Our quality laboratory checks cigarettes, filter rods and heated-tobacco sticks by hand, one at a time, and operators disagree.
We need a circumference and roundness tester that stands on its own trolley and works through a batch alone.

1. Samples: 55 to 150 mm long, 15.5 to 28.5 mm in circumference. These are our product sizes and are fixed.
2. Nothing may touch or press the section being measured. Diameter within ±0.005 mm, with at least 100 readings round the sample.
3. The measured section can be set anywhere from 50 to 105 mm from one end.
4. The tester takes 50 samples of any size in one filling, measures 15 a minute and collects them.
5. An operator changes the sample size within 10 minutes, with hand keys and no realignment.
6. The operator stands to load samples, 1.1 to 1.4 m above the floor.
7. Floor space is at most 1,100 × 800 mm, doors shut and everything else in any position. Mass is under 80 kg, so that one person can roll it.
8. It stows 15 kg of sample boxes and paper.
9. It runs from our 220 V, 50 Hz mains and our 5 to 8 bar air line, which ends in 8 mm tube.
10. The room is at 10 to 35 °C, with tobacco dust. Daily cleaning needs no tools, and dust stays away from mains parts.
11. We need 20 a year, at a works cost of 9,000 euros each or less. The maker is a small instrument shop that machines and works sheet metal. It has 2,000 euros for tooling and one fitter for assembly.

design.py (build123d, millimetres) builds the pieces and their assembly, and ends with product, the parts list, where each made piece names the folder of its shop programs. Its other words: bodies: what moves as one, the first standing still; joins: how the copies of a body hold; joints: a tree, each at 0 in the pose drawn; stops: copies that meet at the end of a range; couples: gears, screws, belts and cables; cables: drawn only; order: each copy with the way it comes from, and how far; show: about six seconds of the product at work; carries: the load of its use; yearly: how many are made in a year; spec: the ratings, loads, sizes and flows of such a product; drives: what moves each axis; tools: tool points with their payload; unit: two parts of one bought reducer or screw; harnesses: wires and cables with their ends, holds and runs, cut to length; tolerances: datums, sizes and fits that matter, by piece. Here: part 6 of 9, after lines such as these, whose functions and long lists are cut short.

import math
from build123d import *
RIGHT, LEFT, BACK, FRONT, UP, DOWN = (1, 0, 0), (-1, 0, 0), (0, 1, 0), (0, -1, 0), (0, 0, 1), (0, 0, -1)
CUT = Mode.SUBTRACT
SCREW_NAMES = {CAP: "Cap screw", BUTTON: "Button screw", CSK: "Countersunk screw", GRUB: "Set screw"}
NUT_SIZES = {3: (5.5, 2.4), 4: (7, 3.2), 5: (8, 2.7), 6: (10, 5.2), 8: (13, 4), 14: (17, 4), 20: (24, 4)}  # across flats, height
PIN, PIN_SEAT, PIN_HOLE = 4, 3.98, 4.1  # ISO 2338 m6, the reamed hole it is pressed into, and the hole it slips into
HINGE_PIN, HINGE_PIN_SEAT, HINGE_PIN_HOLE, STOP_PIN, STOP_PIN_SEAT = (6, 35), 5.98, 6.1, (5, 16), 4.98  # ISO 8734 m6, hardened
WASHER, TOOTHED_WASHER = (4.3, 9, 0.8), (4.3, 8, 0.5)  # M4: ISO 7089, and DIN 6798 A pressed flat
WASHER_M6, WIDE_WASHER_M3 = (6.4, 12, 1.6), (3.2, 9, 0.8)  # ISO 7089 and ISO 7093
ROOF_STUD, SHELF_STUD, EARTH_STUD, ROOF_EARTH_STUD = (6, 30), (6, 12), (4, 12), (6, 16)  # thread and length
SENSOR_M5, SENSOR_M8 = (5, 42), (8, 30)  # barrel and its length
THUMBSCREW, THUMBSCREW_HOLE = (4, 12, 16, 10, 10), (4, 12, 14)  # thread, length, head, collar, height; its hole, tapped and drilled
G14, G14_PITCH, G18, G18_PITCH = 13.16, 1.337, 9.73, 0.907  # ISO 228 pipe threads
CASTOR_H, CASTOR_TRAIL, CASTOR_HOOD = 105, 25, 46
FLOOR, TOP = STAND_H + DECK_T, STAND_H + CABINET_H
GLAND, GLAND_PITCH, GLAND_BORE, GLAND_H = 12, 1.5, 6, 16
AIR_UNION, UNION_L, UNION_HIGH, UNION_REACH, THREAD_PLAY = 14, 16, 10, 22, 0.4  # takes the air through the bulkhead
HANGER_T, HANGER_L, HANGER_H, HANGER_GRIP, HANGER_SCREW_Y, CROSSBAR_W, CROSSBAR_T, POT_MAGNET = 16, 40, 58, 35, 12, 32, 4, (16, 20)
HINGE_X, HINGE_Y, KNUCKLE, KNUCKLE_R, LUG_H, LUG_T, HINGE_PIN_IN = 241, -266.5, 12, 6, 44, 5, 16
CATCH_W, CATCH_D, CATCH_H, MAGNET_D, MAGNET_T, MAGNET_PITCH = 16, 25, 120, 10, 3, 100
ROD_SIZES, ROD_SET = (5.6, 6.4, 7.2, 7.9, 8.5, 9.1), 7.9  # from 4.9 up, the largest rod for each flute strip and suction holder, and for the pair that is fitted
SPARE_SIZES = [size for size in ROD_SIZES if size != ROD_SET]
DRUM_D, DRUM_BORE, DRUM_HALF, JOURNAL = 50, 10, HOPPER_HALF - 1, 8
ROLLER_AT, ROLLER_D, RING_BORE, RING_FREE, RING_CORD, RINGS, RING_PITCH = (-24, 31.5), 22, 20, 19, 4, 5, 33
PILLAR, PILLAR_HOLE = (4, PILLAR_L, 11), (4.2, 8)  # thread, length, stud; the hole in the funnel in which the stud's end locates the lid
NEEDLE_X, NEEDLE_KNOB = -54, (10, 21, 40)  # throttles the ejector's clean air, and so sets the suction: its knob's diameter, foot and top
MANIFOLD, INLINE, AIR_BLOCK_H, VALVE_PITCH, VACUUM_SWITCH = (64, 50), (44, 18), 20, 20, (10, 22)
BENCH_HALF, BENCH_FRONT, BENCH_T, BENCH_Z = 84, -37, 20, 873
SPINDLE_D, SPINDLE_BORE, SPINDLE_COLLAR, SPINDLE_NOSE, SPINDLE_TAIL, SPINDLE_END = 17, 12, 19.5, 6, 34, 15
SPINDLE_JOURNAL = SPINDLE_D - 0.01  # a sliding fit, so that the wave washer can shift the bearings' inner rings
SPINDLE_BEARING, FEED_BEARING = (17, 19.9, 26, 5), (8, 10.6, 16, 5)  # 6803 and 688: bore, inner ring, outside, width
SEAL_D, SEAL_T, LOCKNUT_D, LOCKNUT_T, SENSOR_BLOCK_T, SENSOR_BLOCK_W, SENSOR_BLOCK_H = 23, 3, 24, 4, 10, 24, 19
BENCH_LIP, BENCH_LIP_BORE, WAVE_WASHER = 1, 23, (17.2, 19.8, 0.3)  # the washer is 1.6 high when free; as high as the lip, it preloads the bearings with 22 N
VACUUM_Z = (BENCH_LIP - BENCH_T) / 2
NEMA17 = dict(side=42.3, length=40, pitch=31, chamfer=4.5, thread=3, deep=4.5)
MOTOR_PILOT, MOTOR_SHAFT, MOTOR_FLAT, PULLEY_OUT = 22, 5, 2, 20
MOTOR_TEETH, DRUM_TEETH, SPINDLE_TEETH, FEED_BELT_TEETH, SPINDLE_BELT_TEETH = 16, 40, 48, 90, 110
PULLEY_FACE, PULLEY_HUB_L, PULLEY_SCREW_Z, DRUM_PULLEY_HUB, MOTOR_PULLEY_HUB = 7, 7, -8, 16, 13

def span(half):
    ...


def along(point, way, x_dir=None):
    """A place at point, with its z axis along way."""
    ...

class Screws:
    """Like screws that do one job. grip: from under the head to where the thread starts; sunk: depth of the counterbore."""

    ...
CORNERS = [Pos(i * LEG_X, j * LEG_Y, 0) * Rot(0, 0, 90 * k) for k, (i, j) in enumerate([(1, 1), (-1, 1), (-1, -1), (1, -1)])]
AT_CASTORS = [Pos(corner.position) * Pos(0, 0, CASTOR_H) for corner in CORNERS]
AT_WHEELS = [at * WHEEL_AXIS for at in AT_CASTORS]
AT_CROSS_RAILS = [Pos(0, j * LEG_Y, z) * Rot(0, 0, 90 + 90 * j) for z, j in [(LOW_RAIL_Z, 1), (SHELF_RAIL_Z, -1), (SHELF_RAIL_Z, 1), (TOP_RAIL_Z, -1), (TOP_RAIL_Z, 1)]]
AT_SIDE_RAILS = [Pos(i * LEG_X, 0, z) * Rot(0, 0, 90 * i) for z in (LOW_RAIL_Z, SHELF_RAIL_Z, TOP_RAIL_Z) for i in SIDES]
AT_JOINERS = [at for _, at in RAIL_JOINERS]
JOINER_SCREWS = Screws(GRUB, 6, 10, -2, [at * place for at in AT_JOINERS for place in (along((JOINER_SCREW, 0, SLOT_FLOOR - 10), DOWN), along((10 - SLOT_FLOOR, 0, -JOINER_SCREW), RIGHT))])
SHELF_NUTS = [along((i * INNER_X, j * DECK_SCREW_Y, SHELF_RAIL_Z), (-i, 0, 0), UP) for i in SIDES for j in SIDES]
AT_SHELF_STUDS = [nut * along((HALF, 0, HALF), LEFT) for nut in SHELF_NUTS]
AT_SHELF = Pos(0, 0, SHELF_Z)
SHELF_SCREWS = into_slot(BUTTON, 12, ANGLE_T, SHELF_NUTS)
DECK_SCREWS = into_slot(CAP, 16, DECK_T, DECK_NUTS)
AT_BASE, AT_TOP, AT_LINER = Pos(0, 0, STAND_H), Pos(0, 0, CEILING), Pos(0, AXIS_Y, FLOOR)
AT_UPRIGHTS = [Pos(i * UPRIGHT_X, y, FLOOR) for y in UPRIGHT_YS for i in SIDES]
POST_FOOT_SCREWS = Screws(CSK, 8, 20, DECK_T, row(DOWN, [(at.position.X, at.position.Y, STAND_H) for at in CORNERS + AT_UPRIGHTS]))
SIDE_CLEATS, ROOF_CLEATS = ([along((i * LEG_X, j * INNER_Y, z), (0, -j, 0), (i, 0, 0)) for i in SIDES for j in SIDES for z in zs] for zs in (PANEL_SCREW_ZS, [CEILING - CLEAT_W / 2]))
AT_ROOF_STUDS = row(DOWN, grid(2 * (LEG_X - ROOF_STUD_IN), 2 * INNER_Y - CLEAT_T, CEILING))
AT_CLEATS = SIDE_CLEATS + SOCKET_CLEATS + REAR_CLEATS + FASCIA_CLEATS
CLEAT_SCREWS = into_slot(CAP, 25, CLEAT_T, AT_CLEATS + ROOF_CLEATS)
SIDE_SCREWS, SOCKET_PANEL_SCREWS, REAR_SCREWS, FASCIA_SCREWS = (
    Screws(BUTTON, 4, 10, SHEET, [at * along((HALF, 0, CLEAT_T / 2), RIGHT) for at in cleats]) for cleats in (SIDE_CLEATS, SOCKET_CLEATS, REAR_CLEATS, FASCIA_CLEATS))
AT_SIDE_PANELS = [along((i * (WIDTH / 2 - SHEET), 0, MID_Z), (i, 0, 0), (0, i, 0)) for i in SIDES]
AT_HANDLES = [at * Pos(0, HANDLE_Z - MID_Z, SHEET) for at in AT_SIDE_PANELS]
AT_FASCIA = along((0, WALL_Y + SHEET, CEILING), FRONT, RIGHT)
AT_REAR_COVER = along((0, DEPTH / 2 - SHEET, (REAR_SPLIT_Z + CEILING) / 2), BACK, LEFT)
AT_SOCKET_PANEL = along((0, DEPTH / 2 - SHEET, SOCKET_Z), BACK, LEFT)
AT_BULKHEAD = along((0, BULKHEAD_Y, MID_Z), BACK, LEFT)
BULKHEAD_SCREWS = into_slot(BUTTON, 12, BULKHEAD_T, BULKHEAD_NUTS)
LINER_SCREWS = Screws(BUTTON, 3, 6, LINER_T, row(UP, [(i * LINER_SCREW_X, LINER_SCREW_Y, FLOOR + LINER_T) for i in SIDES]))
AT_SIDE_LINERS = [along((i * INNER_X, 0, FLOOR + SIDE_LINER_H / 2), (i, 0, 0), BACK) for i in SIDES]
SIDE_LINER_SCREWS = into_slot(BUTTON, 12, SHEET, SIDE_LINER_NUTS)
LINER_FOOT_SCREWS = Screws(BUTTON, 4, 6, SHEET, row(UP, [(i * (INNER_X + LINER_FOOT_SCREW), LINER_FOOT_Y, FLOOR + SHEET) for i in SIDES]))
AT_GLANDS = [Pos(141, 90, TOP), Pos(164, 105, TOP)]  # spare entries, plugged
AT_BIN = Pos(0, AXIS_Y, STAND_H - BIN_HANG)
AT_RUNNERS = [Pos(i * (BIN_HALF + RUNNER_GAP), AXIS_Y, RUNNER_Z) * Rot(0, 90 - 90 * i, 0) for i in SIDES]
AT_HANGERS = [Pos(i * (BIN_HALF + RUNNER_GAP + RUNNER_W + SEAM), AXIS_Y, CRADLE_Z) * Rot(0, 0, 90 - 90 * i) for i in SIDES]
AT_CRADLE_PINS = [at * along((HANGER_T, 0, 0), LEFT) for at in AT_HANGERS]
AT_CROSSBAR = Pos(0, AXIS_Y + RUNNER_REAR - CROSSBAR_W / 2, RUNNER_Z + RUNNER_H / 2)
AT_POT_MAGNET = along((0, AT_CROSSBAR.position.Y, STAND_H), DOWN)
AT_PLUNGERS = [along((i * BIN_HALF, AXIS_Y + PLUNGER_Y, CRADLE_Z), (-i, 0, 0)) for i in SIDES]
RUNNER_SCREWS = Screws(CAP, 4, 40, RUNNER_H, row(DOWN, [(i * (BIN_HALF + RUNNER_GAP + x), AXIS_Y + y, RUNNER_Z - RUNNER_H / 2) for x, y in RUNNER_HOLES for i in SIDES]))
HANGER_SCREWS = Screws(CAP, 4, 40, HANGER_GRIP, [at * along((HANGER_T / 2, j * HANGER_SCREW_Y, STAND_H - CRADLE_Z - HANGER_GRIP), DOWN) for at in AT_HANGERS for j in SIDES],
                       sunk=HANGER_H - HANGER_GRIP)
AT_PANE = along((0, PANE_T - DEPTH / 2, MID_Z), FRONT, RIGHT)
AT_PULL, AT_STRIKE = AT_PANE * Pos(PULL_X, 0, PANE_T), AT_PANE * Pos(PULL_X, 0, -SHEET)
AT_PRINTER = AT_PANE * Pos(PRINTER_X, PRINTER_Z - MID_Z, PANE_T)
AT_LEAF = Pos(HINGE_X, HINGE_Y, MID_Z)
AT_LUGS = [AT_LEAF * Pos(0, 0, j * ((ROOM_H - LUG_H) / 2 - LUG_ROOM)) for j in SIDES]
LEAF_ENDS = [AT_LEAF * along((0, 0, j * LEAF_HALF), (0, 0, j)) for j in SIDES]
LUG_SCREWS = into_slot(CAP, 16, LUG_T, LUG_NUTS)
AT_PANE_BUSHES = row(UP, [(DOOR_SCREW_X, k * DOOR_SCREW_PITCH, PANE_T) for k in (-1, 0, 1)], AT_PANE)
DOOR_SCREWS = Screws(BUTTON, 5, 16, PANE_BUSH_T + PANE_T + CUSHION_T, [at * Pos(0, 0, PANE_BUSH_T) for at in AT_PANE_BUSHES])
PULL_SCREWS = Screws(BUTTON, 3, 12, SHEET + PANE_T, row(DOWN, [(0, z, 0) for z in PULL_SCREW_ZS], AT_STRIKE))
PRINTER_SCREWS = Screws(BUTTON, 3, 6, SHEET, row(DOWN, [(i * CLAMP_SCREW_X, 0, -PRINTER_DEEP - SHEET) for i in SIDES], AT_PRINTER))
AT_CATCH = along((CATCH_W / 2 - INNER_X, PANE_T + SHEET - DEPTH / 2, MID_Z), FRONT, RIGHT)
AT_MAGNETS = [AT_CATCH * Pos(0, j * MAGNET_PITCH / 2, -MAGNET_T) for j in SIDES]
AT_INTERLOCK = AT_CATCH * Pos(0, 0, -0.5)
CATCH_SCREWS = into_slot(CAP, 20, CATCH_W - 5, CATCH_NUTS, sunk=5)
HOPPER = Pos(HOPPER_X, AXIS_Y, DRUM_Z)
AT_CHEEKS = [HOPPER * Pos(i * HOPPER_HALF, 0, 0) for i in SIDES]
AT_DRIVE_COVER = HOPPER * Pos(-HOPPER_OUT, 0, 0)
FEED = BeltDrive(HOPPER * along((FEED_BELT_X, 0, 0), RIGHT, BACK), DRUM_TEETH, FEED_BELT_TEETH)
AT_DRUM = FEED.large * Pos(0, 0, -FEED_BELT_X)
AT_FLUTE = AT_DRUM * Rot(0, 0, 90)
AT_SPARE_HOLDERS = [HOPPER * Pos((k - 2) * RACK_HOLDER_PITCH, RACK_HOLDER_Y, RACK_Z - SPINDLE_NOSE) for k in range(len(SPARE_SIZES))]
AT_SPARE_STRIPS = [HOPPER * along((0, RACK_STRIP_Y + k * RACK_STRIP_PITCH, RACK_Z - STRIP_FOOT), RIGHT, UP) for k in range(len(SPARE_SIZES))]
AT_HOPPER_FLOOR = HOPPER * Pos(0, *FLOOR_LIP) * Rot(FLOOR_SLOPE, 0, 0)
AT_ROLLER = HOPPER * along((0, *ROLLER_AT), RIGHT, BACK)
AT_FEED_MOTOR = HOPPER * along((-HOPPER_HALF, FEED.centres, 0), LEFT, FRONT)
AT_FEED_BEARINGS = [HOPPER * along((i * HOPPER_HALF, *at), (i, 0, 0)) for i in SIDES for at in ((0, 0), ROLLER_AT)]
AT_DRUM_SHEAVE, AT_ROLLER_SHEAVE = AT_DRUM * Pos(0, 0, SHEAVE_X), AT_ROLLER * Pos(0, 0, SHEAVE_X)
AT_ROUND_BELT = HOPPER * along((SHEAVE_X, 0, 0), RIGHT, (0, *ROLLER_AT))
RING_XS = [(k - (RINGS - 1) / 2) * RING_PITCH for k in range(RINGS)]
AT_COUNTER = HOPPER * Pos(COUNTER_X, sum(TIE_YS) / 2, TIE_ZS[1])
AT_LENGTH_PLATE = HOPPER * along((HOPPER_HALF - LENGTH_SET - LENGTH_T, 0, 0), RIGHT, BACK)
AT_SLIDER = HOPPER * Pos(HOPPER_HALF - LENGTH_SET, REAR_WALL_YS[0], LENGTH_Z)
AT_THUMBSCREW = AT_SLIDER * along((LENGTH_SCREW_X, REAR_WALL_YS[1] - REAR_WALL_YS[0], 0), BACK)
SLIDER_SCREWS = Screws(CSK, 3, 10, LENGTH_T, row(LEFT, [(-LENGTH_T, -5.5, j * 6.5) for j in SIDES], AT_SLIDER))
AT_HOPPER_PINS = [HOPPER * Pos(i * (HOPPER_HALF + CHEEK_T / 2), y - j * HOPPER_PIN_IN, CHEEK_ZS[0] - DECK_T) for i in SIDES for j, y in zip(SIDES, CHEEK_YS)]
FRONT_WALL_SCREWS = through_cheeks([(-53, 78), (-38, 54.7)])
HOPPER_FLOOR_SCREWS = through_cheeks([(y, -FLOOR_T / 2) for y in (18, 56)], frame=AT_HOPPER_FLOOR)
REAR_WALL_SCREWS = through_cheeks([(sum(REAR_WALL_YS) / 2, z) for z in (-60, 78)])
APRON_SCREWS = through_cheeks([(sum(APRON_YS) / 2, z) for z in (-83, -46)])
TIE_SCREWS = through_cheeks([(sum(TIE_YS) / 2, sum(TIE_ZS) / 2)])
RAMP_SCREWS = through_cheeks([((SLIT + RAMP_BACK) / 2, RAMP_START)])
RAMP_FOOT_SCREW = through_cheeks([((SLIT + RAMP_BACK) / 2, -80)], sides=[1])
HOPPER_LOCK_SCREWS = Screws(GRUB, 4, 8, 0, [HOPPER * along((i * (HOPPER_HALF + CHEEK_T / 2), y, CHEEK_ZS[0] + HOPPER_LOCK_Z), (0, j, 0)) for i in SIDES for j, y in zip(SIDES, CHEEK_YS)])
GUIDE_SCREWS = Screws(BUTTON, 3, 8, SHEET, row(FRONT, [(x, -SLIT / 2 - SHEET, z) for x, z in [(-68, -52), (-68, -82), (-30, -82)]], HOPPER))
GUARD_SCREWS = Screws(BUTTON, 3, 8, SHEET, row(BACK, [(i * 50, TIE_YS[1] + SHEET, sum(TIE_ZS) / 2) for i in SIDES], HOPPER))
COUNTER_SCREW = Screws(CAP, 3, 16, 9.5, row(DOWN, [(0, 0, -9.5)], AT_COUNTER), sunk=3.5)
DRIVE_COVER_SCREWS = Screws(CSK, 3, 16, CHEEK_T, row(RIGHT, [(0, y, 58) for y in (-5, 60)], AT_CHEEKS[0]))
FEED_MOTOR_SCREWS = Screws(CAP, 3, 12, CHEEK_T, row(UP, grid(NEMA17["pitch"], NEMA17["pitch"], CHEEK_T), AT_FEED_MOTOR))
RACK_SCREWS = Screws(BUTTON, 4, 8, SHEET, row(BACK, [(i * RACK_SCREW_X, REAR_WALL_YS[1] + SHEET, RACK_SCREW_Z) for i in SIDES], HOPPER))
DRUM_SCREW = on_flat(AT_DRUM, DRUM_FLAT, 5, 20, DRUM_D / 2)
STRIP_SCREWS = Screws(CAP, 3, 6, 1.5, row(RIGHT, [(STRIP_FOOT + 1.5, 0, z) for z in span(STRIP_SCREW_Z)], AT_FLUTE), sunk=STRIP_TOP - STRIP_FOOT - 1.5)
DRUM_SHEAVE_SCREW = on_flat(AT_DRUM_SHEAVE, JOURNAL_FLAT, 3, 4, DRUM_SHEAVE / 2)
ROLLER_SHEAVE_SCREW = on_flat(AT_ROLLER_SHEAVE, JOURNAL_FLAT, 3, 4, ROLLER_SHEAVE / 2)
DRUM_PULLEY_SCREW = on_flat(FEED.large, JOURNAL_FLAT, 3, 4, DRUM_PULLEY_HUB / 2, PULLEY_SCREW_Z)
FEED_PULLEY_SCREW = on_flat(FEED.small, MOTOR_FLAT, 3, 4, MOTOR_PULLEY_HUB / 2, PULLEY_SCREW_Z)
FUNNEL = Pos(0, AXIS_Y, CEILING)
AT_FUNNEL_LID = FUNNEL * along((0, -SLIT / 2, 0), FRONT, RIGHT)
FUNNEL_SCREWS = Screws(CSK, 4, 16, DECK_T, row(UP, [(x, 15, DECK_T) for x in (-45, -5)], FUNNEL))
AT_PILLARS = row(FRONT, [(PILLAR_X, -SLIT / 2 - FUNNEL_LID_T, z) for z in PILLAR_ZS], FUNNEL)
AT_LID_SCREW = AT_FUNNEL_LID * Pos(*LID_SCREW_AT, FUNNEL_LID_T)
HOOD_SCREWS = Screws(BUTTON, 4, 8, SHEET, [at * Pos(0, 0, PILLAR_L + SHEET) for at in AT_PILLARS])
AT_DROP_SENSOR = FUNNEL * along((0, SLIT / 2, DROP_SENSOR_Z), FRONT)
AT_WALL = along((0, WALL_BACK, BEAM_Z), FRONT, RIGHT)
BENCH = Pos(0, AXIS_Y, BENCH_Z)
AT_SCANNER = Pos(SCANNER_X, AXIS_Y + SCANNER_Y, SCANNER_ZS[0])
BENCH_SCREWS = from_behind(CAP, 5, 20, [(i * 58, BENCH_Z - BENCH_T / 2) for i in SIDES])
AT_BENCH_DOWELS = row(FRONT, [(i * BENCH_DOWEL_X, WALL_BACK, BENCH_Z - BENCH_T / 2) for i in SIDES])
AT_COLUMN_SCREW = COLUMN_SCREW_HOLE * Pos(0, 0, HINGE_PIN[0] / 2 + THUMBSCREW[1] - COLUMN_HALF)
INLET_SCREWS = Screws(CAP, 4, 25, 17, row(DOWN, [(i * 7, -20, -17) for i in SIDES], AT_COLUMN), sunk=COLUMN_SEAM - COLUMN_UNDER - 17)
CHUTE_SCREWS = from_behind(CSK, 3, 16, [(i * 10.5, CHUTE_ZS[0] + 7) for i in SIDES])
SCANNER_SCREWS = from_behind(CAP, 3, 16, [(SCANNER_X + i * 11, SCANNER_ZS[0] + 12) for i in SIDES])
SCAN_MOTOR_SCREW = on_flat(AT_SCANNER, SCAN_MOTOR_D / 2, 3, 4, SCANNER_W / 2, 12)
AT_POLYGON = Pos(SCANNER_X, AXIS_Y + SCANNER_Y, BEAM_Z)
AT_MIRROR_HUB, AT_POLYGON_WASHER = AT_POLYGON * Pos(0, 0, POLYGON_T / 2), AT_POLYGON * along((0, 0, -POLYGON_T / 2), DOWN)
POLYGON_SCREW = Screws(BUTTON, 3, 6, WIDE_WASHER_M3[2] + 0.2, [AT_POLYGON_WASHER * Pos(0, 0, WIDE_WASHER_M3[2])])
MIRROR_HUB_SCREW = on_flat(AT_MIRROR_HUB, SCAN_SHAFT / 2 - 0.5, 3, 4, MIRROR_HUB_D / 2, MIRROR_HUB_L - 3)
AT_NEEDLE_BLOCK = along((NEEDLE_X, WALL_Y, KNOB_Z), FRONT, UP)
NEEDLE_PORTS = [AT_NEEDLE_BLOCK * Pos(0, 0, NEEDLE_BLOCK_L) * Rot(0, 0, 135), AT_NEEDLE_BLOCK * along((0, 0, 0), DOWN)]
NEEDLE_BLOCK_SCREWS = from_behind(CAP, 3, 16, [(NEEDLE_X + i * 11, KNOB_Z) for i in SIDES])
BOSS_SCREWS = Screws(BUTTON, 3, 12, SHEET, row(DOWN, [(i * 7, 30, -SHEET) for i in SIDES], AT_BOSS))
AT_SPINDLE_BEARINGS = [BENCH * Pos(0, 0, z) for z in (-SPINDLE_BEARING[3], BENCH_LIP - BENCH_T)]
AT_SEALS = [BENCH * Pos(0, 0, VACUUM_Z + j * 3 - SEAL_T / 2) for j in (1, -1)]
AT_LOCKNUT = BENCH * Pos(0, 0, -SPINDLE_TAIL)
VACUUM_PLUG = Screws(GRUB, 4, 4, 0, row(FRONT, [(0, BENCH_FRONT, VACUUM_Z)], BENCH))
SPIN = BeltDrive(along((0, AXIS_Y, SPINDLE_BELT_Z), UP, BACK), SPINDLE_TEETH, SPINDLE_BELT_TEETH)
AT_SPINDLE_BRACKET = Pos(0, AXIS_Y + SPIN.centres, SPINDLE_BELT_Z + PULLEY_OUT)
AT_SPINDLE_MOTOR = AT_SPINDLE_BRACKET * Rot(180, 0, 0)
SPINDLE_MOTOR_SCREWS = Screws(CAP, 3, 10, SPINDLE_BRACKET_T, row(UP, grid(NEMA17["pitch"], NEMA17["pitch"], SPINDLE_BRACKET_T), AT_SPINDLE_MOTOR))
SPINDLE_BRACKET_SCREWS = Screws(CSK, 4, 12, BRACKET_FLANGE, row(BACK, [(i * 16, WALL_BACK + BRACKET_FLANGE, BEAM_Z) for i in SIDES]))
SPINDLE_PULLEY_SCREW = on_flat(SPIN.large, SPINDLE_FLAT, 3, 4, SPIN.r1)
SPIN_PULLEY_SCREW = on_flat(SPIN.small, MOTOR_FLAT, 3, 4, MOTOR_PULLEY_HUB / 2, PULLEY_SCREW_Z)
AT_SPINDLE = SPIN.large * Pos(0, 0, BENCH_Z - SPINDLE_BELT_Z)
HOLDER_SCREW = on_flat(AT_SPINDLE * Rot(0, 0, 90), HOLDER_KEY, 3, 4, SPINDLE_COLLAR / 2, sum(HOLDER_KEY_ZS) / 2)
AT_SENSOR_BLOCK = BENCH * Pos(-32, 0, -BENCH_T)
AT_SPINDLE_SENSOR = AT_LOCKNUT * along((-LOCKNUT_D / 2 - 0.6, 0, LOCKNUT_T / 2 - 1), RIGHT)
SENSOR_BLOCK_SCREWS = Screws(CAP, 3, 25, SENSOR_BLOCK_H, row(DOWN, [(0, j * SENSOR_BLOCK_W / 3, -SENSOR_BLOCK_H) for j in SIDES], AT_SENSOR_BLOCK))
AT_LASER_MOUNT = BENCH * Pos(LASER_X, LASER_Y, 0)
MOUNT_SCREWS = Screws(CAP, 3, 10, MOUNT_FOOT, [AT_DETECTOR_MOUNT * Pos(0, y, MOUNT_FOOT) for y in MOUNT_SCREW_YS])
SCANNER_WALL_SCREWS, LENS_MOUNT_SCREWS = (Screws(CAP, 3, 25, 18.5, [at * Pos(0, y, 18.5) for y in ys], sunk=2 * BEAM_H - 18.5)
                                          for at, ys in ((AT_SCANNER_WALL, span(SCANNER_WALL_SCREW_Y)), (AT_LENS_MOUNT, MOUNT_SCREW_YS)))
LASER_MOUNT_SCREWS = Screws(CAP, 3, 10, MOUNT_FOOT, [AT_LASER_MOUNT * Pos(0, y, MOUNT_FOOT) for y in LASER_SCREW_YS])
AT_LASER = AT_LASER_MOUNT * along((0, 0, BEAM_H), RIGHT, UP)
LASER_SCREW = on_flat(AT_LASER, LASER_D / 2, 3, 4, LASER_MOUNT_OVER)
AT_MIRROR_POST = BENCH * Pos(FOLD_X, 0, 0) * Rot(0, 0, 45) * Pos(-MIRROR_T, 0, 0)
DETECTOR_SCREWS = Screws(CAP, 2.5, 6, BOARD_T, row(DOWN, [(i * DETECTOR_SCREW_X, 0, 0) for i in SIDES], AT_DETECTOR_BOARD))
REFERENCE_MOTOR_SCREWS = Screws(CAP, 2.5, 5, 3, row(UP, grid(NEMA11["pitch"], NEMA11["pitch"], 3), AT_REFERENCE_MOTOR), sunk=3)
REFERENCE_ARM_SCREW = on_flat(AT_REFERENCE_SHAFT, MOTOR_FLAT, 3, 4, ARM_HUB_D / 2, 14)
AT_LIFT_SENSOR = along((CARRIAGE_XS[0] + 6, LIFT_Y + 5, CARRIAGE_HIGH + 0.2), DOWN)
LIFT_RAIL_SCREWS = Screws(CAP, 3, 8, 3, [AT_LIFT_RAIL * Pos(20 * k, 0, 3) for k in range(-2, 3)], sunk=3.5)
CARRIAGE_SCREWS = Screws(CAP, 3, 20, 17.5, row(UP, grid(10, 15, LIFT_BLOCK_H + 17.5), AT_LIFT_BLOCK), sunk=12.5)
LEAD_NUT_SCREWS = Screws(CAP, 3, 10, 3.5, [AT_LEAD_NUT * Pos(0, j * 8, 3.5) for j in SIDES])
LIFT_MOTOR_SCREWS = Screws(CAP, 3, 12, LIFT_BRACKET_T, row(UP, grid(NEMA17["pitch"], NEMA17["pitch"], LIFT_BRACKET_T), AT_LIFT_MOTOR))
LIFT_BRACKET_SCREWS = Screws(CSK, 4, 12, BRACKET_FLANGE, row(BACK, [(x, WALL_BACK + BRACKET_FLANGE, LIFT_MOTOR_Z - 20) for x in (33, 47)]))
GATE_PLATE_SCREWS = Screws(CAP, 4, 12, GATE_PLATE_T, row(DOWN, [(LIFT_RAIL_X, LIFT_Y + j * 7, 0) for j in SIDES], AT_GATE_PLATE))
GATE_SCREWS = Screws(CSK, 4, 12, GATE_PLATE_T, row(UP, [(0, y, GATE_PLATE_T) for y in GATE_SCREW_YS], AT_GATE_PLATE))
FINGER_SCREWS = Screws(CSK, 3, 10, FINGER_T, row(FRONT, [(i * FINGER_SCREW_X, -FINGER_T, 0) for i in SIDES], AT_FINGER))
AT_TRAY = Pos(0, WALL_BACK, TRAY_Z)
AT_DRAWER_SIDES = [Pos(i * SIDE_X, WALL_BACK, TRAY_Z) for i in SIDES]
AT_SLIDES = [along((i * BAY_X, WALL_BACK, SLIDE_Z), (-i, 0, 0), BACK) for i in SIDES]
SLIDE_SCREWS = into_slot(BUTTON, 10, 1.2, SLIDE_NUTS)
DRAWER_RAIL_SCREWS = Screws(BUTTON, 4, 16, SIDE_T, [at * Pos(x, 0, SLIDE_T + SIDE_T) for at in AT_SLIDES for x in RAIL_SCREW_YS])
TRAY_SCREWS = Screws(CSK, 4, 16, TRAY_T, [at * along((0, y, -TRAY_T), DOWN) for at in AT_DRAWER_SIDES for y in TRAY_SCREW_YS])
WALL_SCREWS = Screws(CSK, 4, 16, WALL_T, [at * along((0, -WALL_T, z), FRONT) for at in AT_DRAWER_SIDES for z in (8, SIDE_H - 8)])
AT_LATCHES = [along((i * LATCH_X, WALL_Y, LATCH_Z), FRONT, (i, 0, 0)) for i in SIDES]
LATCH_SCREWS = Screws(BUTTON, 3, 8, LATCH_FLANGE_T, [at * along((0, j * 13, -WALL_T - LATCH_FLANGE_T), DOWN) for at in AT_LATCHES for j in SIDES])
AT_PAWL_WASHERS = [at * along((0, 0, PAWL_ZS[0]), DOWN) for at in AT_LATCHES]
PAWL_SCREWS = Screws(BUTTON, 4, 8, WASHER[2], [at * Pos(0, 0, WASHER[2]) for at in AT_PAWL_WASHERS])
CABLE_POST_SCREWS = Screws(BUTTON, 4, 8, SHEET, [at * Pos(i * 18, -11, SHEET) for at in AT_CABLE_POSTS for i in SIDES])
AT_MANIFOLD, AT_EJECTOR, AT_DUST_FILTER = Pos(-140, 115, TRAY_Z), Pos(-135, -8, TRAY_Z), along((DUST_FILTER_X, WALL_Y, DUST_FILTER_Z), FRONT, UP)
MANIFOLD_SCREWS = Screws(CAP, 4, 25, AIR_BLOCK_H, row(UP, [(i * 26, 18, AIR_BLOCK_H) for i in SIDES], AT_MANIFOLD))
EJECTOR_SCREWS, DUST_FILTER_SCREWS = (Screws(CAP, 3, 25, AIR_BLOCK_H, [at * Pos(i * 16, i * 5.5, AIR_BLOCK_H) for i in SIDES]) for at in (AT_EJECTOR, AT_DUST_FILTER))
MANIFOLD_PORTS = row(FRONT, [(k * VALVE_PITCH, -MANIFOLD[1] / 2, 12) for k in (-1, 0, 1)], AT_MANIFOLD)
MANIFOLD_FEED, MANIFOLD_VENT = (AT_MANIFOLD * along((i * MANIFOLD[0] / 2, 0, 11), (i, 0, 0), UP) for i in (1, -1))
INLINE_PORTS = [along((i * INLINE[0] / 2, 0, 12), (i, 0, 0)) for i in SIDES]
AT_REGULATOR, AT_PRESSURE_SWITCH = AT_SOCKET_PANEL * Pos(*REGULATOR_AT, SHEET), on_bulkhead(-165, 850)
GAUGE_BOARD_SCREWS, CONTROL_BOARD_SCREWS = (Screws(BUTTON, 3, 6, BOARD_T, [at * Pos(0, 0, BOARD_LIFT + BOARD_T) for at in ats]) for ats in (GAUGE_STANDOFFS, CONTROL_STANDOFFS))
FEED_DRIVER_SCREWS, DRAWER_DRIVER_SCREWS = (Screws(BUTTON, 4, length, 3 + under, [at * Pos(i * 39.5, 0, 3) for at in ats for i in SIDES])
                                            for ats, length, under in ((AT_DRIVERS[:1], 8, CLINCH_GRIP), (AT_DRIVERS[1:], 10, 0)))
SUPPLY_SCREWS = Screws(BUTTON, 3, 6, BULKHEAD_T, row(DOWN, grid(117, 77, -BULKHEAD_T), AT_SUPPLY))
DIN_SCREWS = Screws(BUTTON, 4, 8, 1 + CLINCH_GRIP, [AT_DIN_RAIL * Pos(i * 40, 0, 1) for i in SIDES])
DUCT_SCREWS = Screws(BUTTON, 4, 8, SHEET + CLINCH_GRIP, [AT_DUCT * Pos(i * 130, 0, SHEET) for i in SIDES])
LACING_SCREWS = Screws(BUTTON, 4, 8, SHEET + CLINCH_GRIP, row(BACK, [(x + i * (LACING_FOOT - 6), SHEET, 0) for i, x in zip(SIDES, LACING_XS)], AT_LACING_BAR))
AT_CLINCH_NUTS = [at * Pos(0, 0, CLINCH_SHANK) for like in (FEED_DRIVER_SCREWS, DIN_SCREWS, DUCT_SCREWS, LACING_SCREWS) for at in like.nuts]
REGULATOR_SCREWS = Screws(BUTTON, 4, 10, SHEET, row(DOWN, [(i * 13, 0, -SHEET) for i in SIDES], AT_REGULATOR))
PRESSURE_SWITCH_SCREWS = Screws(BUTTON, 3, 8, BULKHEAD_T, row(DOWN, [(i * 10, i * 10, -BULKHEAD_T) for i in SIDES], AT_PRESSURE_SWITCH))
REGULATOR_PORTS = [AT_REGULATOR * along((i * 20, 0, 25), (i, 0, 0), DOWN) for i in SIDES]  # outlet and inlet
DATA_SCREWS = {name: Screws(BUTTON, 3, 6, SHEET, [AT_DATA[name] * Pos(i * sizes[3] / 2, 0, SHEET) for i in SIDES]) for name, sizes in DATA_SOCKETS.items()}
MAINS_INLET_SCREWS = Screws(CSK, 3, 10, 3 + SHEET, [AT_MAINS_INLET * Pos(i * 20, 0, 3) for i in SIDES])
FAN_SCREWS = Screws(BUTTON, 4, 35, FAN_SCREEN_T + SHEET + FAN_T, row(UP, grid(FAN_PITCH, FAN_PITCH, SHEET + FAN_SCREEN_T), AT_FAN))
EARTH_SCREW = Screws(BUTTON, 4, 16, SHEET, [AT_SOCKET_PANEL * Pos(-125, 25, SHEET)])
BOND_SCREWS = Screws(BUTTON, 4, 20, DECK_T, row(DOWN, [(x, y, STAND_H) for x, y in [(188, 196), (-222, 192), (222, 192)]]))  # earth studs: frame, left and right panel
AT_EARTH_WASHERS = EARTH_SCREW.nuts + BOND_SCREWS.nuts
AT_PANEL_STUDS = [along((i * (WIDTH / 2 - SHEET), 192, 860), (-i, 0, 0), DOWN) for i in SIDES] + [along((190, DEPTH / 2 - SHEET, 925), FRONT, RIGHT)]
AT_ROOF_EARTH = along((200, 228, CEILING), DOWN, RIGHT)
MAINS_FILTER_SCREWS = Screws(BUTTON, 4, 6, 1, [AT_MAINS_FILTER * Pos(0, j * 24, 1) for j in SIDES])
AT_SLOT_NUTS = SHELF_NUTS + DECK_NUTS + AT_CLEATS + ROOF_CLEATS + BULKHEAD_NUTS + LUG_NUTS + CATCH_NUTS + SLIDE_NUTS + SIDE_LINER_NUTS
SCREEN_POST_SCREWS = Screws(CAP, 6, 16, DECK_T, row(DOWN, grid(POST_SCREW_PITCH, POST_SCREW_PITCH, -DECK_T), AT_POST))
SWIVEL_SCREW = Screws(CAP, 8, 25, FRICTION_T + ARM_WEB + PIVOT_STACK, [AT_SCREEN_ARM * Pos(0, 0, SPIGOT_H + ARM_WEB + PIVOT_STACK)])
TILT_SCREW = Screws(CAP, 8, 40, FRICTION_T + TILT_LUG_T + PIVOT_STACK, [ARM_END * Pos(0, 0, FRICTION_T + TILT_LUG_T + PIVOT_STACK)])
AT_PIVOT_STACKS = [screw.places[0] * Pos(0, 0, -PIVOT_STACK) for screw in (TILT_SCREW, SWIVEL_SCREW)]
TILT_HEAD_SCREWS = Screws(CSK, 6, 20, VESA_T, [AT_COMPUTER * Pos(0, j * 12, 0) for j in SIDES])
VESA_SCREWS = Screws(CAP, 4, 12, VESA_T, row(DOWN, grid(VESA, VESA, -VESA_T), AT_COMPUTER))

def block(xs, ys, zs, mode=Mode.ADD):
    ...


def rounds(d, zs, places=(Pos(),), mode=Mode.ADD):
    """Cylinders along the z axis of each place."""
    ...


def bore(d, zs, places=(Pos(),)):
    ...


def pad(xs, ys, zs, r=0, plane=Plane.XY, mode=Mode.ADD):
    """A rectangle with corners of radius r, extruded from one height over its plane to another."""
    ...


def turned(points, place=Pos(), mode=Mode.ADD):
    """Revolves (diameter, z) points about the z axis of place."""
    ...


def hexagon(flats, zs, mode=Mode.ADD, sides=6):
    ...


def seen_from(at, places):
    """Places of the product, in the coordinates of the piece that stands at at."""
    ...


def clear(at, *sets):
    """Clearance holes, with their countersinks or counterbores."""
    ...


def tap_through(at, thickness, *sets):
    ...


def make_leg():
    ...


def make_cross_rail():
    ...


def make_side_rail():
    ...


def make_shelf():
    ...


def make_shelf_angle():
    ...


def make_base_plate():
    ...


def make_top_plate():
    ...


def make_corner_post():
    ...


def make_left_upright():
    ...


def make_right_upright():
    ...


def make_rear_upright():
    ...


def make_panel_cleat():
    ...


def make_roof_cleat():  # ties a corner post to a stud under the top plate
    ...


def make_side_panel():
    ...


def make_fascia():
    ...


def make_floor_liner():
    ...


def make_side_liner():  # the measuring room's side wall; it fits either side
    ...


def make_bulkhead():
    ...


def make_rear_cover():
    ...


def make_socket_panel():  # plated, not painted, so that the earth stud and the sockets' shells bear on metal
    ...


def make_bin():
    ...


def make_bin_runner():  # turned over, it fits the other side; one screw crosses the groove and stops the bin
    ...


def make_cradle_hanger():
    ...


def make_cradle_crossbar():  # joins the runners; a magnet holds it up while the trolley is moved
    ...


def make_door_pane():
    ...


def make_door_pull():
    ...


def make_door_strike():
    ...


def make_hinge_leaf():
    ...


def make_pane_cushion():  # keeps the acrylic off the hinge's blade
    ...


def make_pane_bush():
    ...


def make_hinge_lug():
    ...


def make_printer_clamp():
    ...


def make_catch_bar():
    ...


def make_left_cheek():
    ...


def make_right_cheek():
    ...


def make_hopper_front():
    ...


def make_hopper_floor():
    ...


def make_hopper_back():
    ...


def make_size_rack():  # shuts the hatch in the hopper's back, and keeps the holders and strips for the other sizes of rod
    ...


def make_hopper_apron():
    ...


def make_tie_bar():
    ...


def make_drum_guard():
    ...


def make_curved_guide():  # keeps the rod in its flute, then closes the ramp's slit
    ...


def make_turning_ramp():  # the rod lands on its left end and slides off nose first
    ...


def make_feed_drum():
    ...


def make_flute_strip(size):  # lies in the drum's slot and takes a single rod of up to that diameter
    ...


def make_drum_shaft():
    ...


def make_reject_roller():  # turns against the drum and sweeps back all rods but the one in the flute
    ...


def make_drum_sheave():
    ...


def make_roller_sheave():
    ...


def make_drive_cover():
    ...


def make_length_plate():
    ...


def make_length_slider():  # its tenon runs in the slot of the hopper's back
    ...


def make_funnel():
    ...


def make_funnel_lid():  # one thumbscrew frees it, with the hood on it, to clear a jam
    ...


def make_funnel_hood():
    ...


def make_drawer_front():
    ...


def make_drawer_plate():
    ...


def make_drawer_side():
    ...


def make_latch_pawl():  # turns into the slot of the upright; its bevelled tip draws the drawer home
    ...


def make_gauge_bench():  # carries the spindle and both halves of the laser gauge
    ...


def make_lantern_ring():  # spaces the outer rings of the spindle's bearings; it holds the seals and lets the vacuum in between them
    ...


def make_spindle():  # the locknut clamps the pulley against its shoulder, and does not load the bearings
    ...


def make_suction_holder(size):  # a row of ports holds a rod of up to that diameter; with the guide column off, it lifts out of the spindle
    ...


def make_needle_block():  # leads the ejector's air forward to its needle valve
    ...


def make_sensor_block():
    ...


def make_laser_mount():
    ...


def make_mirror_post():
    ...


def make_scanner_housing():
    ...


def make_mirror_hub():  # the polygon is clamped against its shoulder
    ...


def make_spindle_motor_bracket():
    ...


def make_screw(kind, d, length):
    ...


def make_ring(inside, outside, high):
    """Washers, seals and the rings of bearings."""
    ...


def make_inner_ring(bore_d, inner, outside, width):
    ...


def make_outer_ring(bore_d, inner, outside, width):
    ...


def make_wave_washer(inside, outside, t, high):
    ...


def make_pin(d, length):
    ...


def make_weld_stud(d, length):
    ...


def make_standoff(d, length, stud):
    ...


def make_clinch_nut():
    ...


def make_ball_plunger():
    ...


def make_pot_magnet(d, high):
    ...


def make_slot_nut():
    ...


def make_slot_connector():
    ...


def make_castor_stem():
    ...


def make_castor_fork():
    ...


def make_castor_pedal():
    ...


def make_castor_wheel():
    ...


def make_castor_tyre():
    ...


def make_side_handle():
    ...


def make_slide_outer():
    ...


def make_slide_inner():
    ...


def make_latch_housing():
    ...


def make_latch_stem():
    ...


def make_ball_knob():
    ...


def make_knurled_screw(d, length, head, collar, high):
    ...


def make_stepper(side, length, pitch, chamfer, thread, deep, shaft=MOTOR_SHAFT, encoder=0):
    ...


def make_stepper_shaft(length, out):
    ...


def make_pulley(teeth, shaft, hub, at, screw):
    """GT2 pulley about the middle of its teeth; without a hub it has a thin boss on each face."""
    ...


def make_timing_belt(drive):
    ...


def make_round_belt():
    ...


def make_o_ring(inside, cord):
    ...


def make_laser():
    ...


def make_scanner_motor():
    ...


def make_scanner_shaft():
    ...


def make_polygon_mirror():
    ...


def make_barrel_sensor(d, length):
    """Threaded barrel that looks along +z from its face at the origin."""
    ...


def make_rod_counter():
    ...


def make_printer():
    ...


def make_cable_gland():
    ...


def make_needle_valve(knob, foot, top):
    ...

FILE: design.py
def make_air_union():  # 6 mm push-in on both sides
    arm = along((0, 0, UNION_HIGH), RIGHT)
    with BuildPart() as union:
        hexagon(NUT_SIZES[AIR_UNION][0], (0, 4))
        turned([(0, -UNION_L), (AIR_UNION, -UNION_L), (AIR_UNION, 4), (12.5, 4), (12.5, UNION_HIGH + 6.5, 2), (0, UNION_HIGH + 6.5)])
        turned([(0, 0), (11.5, 0), (11.5, UNION_REACH - 2.2), (10, UNION_REACH - 2.2), (10, UNION_REACH), (0, UNION_REACH)], arm)
        bore(6, (UNION_REACH - 15, UNION_REACH), [arm])
        bore(4, (0, UNION_REACH), [arm])
        bore(6, (-UNION_L, 15 - UNION_L))
        bore(4.5, (-UNION_L, UNION_HIGH + 3))
    return union.part


def make_locknut():
    with BuildPart() as nut:
        rounds(LOCKNUT_D, (0, LOCKNUT_T))
        block(span(LOCKNUT_D), span(LOCKNUT_D / 2 - 1.5), (0, LOCKNUT_T), Mode.INTERSECT)  # the home sensor sees its two flats
        bore(SPINDLE_END, (0, LOCKNUT_T))
    return nut.part


def make_regulator():
    upright_axis = along((0, 0, 25), BACK)
    with BuildPart() as unit:
        pad(span(20), (0, 45), span(18), 4, Plane.XZ)
        turned([(0, -95), (8, -95), (8, -85), (34, -85, 10), (34, 18), (30, 18), (30, 35), (28, 35), (28, 62, 3), (0, 62)], upright_axis)  # drain, bowl, bonnet and knob
        turned([(0, 45), (14, 45), (14, 50), (40, 50), (40, 68), (36, 68), (36, 66), (0, 66)])  # gauge
        bore(G14, (-9, 0), seen_from(AT_REGULATOR, REGULATOR_PORTS))
        bore(5, (-20, 0), seen_from(AT_REGULATOR, REGULATOR_PORTS))
        tap_through(AT_REGULATOR, 9, REGULATOR_SCREWS)
    return unit.part


def make_pressure_switch():
    ports = [along((0, 0, 10), way) for way in (LEFT, RIGHT)]
    with BuildPart() as switch:
        pad(span(15), span(15), (0, 35), 2)
        block(span(11), (-2, 11), (34.5, 35), CUT)
        rounds(12, (15, 26), ports)
        bore(6, (10, 26), ports)
        bore(4, (0, 10), ports)
        tap_through(AT_PRESSURE_SWITCH, 6, PRESSURE_SWITCH_SCREWS)
    return switch.part


def make_vacuum_switch(d, length):
    with BuildPart() as switch:
        hexagon(d, (0, 4))
        turned([(0, -4), (5, -4), (5, 0), (d - 0.2, 0), (d - 0.2, length, 1), (0, length)])
    return switch.part


def make_manifold():
    with BuildPart() as base:
        pad(span(MANIFOLD[0] / 2), span(MANIFOLD[1] / 2), (0, AIR_BLOCK_H), 1)
        bore(5, (-6, 0), seen_from(AT_MANIFOLD, MANIFOLD_PORTS))
        bore(G18, (-9, 0), seen_from(AT_MANIFOLD, [MANIFOLD_FEED, MANIFOLD_VENT]))
        clear(AT_MANIFOLD, MANIFOLD_SCREWS)
    return base.part


def make_valve():
    with BuildPart() as valve:
        pad(span(7.5), (-24, 14), (0, 22), 1)
        pad(span(7), (14, 36), (1, 27), 1)  # coil
        block(span(4), (24, 32), (27, 33))
        rounds(4, (22, 23.5), [Pos(0, 8)])  # hand override
    return valve.part


def make_silencer():
    with BuildPart() as silencer:
        hexagon(13, (0, 4))
        turned([(0, -6), (G18, -6), (G18, 4), (8, 14), (0, 14)])
    return silencer.part


def make_inline_unit(d, high, ports):
    """Vacuum ejector with its silencer, or dust filter with its bowl."""
    with BuildPart() as unit:
        pad(span(INLINE[0] / 2), span(INLINE[1] / 2), (0, AIR_BLOCK_H), 1)
        turned([(0, AIR_BLOCK_H), (d, AIR_BLOCK_H), (d, AIR_BLOCK_H + high, 3), (0, AIR_BLOCK_H + high)])
        bore(5, (-5, 0), ports)
        bore(2.5, (-INLINE[1] / 2, 0), ports)
        bore(2.5, (-INLINE[0] / 2, 0), INLINE_PORTS)
        clear(AT_EJECTOR, EJECTOR_SCREWS)
    return unit.part


def copies(part, places):
    return [place * part for place in places]


def screws(kind, d, length):
    return copies(make_screw(kind, d, length), [place for like in Screws.by_name[f"{SCREW_NAMES[kind]} M{d}x{length}"] for place in like.places])


if __name__ == "__main__":
    assembly = Compound(children=[
        *copies(make_leg(), [at * Pos(0, 0, CASTOR_H) for at in CORNERS]),  # Leg
        *copies(make_cross_rail(), AT_CROSS_RAILS),  # Cross rail
        *copies(make_side_rail(), AT_SIDE_RAILS),  # Side rail
        *copies(make_slot_connector(), AT_JOINERS),  # Slot connector
        *copies(make_slot_nut(), AT_SLOT_NUTS),  # Slot nut
        AT_SHELF * make_shelf(),  # Shelf-1
        *copies(make_shelf_angle(), SHELF_NUTS),  # Shelf angle
        *copies(make_weld_stud(*SHELF_STUD), AT_SHELF_STUDS),  # Shelf stud
        *copies(make_castor_stem(), AT_CASTORS),  # Castor stem
        *copies(make_castor_fork(), AT_CASTORS),  # Castor fork
        *copies(make_castor_pedal(), AT_CASTORS),  # Castor pedal
        *copies(make_castor_wheel(), AT_WHEELS),  # Castor wheel
        *copies(make_castor_tyre(), AT_WHEELS),  # Castor tyre
        AT_BASE * make_base_plate(),  # Base plate-1
        AT_TOP * make_top_plate(),  # Top plate-1
        *copies(make_corner_post(), [at * Pos(0, 0, FLOOR) for at in CORNERS[:2]]),  # Rear corner post
        *copies(make_corner_post(), [at * Pos(0, 0, FLOOR) for at in CORNERS[2:]]),  # Front corner post
        AT_UPRIGHTS[0] * make_left_upright(),  # Left upright-1
        AT_UPRIGHTS[1] * make_right_upright(),  # Right upright-1
        *copies(make_rear_upright(), AT_UPRIGHTS[2:]),  # Rear upright
        *copies(make_panel_cleat(), AT_CLEATS),  # Panel cleat
        *copies(make_roof_cleat(), ROOF_CLEATS),  # Roof cleat
        *copies(make_weld_stud(*ROOF_STUD), AT_ROOF_STUDS),  # Roof stud
        *copies(make_weld_stud(*EARTH_STUD), AT_PANEL_STUDS),  # Earth stud
        AT_ROOF_EARTH * make_weld_stud(*ROOF_EARTH_STUD),  # Roof earth stud-1
        *copies(make_side_panel(), AT_SIDE_PANELS),  # Side panel
        *copies(make_side_handle(), AT_HANDLES),  # Side handle
        AT_FASCIA * make_fascia(),  # Fascia-1
        AT_LINER * make_floor_liner(),  # Floor liner-1
        *copies(make_side_liner(), AT_SIDE_LINERS),  # Side liner
        AT_BULKHEAD * make_bulkhead(),  # Bulkhead-1
        *copies(make_clinch_nut(), AT_CLINCH_NUTS),  # Clinch nut
        AT_REAR_COVER * make_rear_cover(),  # Rear cover-1
        AT_SOCKET_PANEL * make_socket_panel(),  # Socket panel-1
        *copies(make_cable_gland(), AT_GLANDS),  # Cable gland
        *copies(make_pin(GLAND_BORE, GLAND_H), AT_GLANDS),  # Gland plug
        AT_BIN * make_bin(),  # Bin-1
        *copies(make_bin_runner(), AT_RUNNERS),  # Bin runner
        *copies(make_cradle_hanger(), AT_HANGERS),  # Cradle hanger
        *copies(make_pin(*HINGE_PIN), AT_CRADLE_PINS),  # Cradle pin
        AT_CROSSBAR * make_cradle_crossbar(),  # Cradle crossbar-1
        AT_POT_MAGNET * make_pot_magnet(*POT_MAGNET),  # Pot magnet-1
        *copies(make_ball_plunger(), AT_PLUNGERS),  # Ball plunger
        AT_PANE * make_door_pane(),  # Door pane-1
        AT_PULL * make_door_pull(),  # Door pull-1

        AT_STRIKE * make_door_strike(),  # Door strike-1
        AT_LEAF * make_hinge_leaf(),  # Hinge leaf-1
        AT_PANE * make_pane_cushion(),  # Pane cushion-1
        *copies(make_pane_bush(), AT_PANE_BUSHES),  # Pane bush
        *copies(make_hinge_lug(), AT_LUGS),  # Hinge lug
        *copies(make_pin(*HINGE_PIN), [end * Pos(0, 0, -HINGE_PIN_IN) for end in LEAF_ENDS]),  # Hinge pin
        *copies(make_ring(*WASHER_M6), LEAF_ENDS),  # Hinge washer
        AT_CATCH * make_catch_bar(),  # Catch bar-1
        *copies(make_pin(MAGNET_D, MAGNET_T), AT_MAGNETS),  # Magnet
        AT_INTERLOCK * make_barrel_sensor(*SENSOR_M8),  # Door interlock-1
        AT_PRINTER * make_printer(),  # Printer-1
        AT_PRINTER * make_printer_clamp(),  # Printer clamp-1
        AT_CHEEKS[0] * make_left_cheek(),  # Left cheek-1
        AT_CHEEKS[1] * make_right_cheek(),  # Right cheek-1
        *copies(make_pin(PIN, 24), AT_HOPPER_PINS),  # Hopper pin
        HOPPER * make_hopper_front(),  # Hopper front-1
        AT_HOPPER_FLOOR * make_hopper_floor(),  # Hopper floor-1
        HOPPER * make_hopper_back(),  # Hopper back-1
        HOPPER * make_hopper_apron(),  # Hopper apron-1
        HOPPER * make_tie_bar(),  # Tie bar-1
        HOPPER * make_drum_guard(),  # Drum guard-1
        HOPPER * make_curved_guide(),  # Curved guide-1
        HOPPER * make_turning_ramp(),  # Turning ramp-1
        AT_FLUTE * make_feed_drum(),  # Feed drum-1
        AT_FLUTE * make_flute_strip(ROD_SET),  # Flute strip-1
        HOPPER * make_size_rack(),  # Size rack-1
        AT_SPARE_STRIPS[0] * make_flute_strip(SPARE_SIZES[0]),  # Flute strip 5.6-1
        AT_SPARE_STRIPS[1] * make_flute_strip(SPARE_SIZES[1]),  # Flute strip 6.4-1
        AT_SPARE_STRIPS[2] * make_flute_strip(SPARE_SIZES[2]),  # Flute strip 7.2-1
        AT_SPARE_STRIPS[3] * make_flute_strip(SPARE_SIZES[3]),  # Flute strip 8.5-1
        AT_SPARE_STRIPS[4] * make_flute_strip(SPARE_SIZES[4]),  # Flute strip 9.1-1
        AT_SPARE_HOLDERS[0] * make_suction_holder(SPARE_SIZES[0]),  # Suction holder 5.6-1
        AT_SPARE_HOLDERS[1] * make_suction_holder(SPARE_SIZES[1]),  # Suction holder 6.4-1
        AT_SPARE_HOLDERS[2] * make_suction_holder(SPARE_SIZES[2]),  # Suction holder 7.2-1
        AT_SPARE_HOLDERS[3] * make_suction_holder(SPARE_SIZES[3]),  # Suction holder 8.5-1
        AT_SPARE_HOLDERS[4] * make_suction_holder(SPARE_SIZES[4]),  # Suction holder 9.1-1
        AT_DRUM * make_drum_shaft(),  # Drum shaft-1
        AT_ROLLER * make_reject_roller(),  # Reject roller-1
        *copies(make_o_ring(RING_FREE, RING_CORD), [AT_ROLLER * Pos(0, 0, x) for x in RING_XS]),  # Roller ring
        *copies(make_inner_ring(*FEED_BEARING), AT_FEED_BEARINGS),  # Feed bearing inner ring
        *copies(make_outer_ring(*FEED_BEARING), AT_FEED_BEARINGS),  # Feed bearing outer ring
        AT_DRUM_SHEAVE * make_drum_sheave(),  # Drum sheave-1
        AT_ROLLER_SHEAVE * make_roller_sheave(),  # Roller sheave-1
        AT_ROUND_BELT * make_round_belt(),  # Round belt-1
        FEED.large * make_pulley(DRUM_TEETH, JOURNAL, DRUM_PULLEY_HUB, FEED.large, DRUM_PULLEY_SCREW),  # Drum pulley-1
        *copies(make_pulley(MOTOR_TEETH, MOTOR_SHAFT, MOTOR_PULLEY_HUB, FEED.small, FEED_PULLEY_SCREW), [FEED.small, SPIN.small]),  # Motor pulley
        FEED.frame * make_timing_belt(FEED),  # Feed belt-1
        *copies(make_stepper(**NEMA17), [AT_FEED_MOTOR, AT_SPINDLE_MOTOR]),  # Stepper motor
        *copies(make_stepper_shaft(NEMA17["length"], 24), [FEED.shaft, SPIN.shaft]),  # Stepper shaft
        AT_DRIVE_COVER * make_drive_cover(),  # Drive cover-1
        AT_LENGTH_PLATE * make_length_plate(),  # Length plate-1
        AT_SLIDER * make_length_slider(),  # Length slider-1
        *copies(make_knurled_screw(*THUMBSCREW), [AT_THUMBSCREW, AT_COLUMN_SCREW, AT_LID_SCREW]),  # Thumbscrew
        AT_COUNTER * make_rod_counter(),  # Rod counter-1
        FUNNEL * make_funnel(),  # Funnel-1
        AT_FUNNEL_LID * make_funnel_lid(),  # Funnel lid-1
        FUNNEL * make_funnel_hood(),  # Funnel hood-1
        *copies(make_standoff(*PILLAR), AT_PILLARS),  # Hood pillar
        AT_DROP_SENSOR * make_barrel_sensor(*SENSOR_M8),  # Drop sensor-1
        AT_WALL * make_drawer_front(),  # Drawer front-1
        AT_TRAY * make_drawer_plate(),  # Drawer plate-1
        *copies(make_drawer_side(), AT_DRAWER_SIDES),  # Drawer side
        *copies(make_slide_outer(), AT_SLIDES),  # Slide outer
        *copies(make_slide_inner(), AT_SLIDES),  # Slide inner
        *copies(make_latch_housing(), AT_LATCHES),  # Latch housing
        *copies(make_latch_stem(), AT_LATCHES),  # Latch stem
        *copies(make_ball_knob(), AT_LATCHES),  # Latch knob
        *copies(make_latch_pawl(), AT_LATCHES),  # Latch pawl
        *copies(make_ring(*WASHER), AT_PAWL_WASHERS),  # Washer M4
        BENCH * make_gauge_bench(),  # Gauge bench-1
        *copies(make_pin(PIN, 16), AT_BENCH_DOWELS),  # Bench dowel
        AT_SPINDLE * make_spindle(),  # Spindle-1
        AT_SPINDLE * make_suction_holder(ROD_SET),  # Suction holder-1
        *copies(make_inner_ring(*SPINDLE_BEARING), AT_SPINDLE_BEARINGS),  # Spindle bearing inner ring
        *copies(make_outer_ring(*SPINDLE_BEARING), AT_SPINDLE_BEARINGS),  # Spindle bearing outer ring
        BENCH * Pos(0, 0, VACUUM_Z) * make_lantern_ring(),  # Lantern ring-1
        BENCH * Pos(0, 0, -BENCH_T) * make_wave_washer(*WAVE_WASHER, BENCH_LIP),  # Wave washer-1
        *copies(make_ring(SPINDLE_JOURNAL, SEAL_D, SEAL_T), AT_SEALS),  # Spindle seal
        AT_LOCKNUT * make_locknut(),  # Spindle locknut-1
        SPIN.large * make_pulley(SPINDLE_TEETH, SPINDLE_END, 0, SPIN.large, SPINDLE_PULLEY_SCREW),  # Spindle pulley-1
        SPIN.frame * make_timing_belt(SPIN),  # Spindle belt-1
        AT_SPINDLE_BRACKET * make_spindle_motor_bracket(),  # Spindle motor bracket-1
        AT_NEEDLE_BLOCK * make_needle_block(),  # Needle block-1
        NEEDLE_PORTS[0] * make_needle_valve(*NEEDLE_KNOB),  # Needle valve-1
        AT_SENSOR_BLOCK * make_sensor_block(),  # Sensor block-1
        *copies(make_barrel_sensor(*SENSOR_M5), [AT_SPINDLE_SENSOR, AT_LIFT_SENSOR]),  # Home sensor
        AT_LASER_MOUNT * make_laser_mount(),  # Laser mount-1
        AT_LASER * make_laser(),  # Laser-1
        AT_SCANNER * make_scanner_housing(),  # Scanner housing-1
        AT_SCANNER * make_scanner_motor(),  # Scanner motor-1
        AT_SCANNER * make_scanner_shaft(),  # Scanner shaft-1
        AT_MIRROR_HUB * make_mirror_hub(),  # Mirror hub-1
        AT_POLYGON * make_polygon_mirror(),  # Polygon mirror-1
        AT_POLYGON_WASHER * make_ring(*WIDE_WASHER_M3),  # Polygon washer-1
        AT_MIRROR_POST * make_mirror_post(),  # Mirror post-1
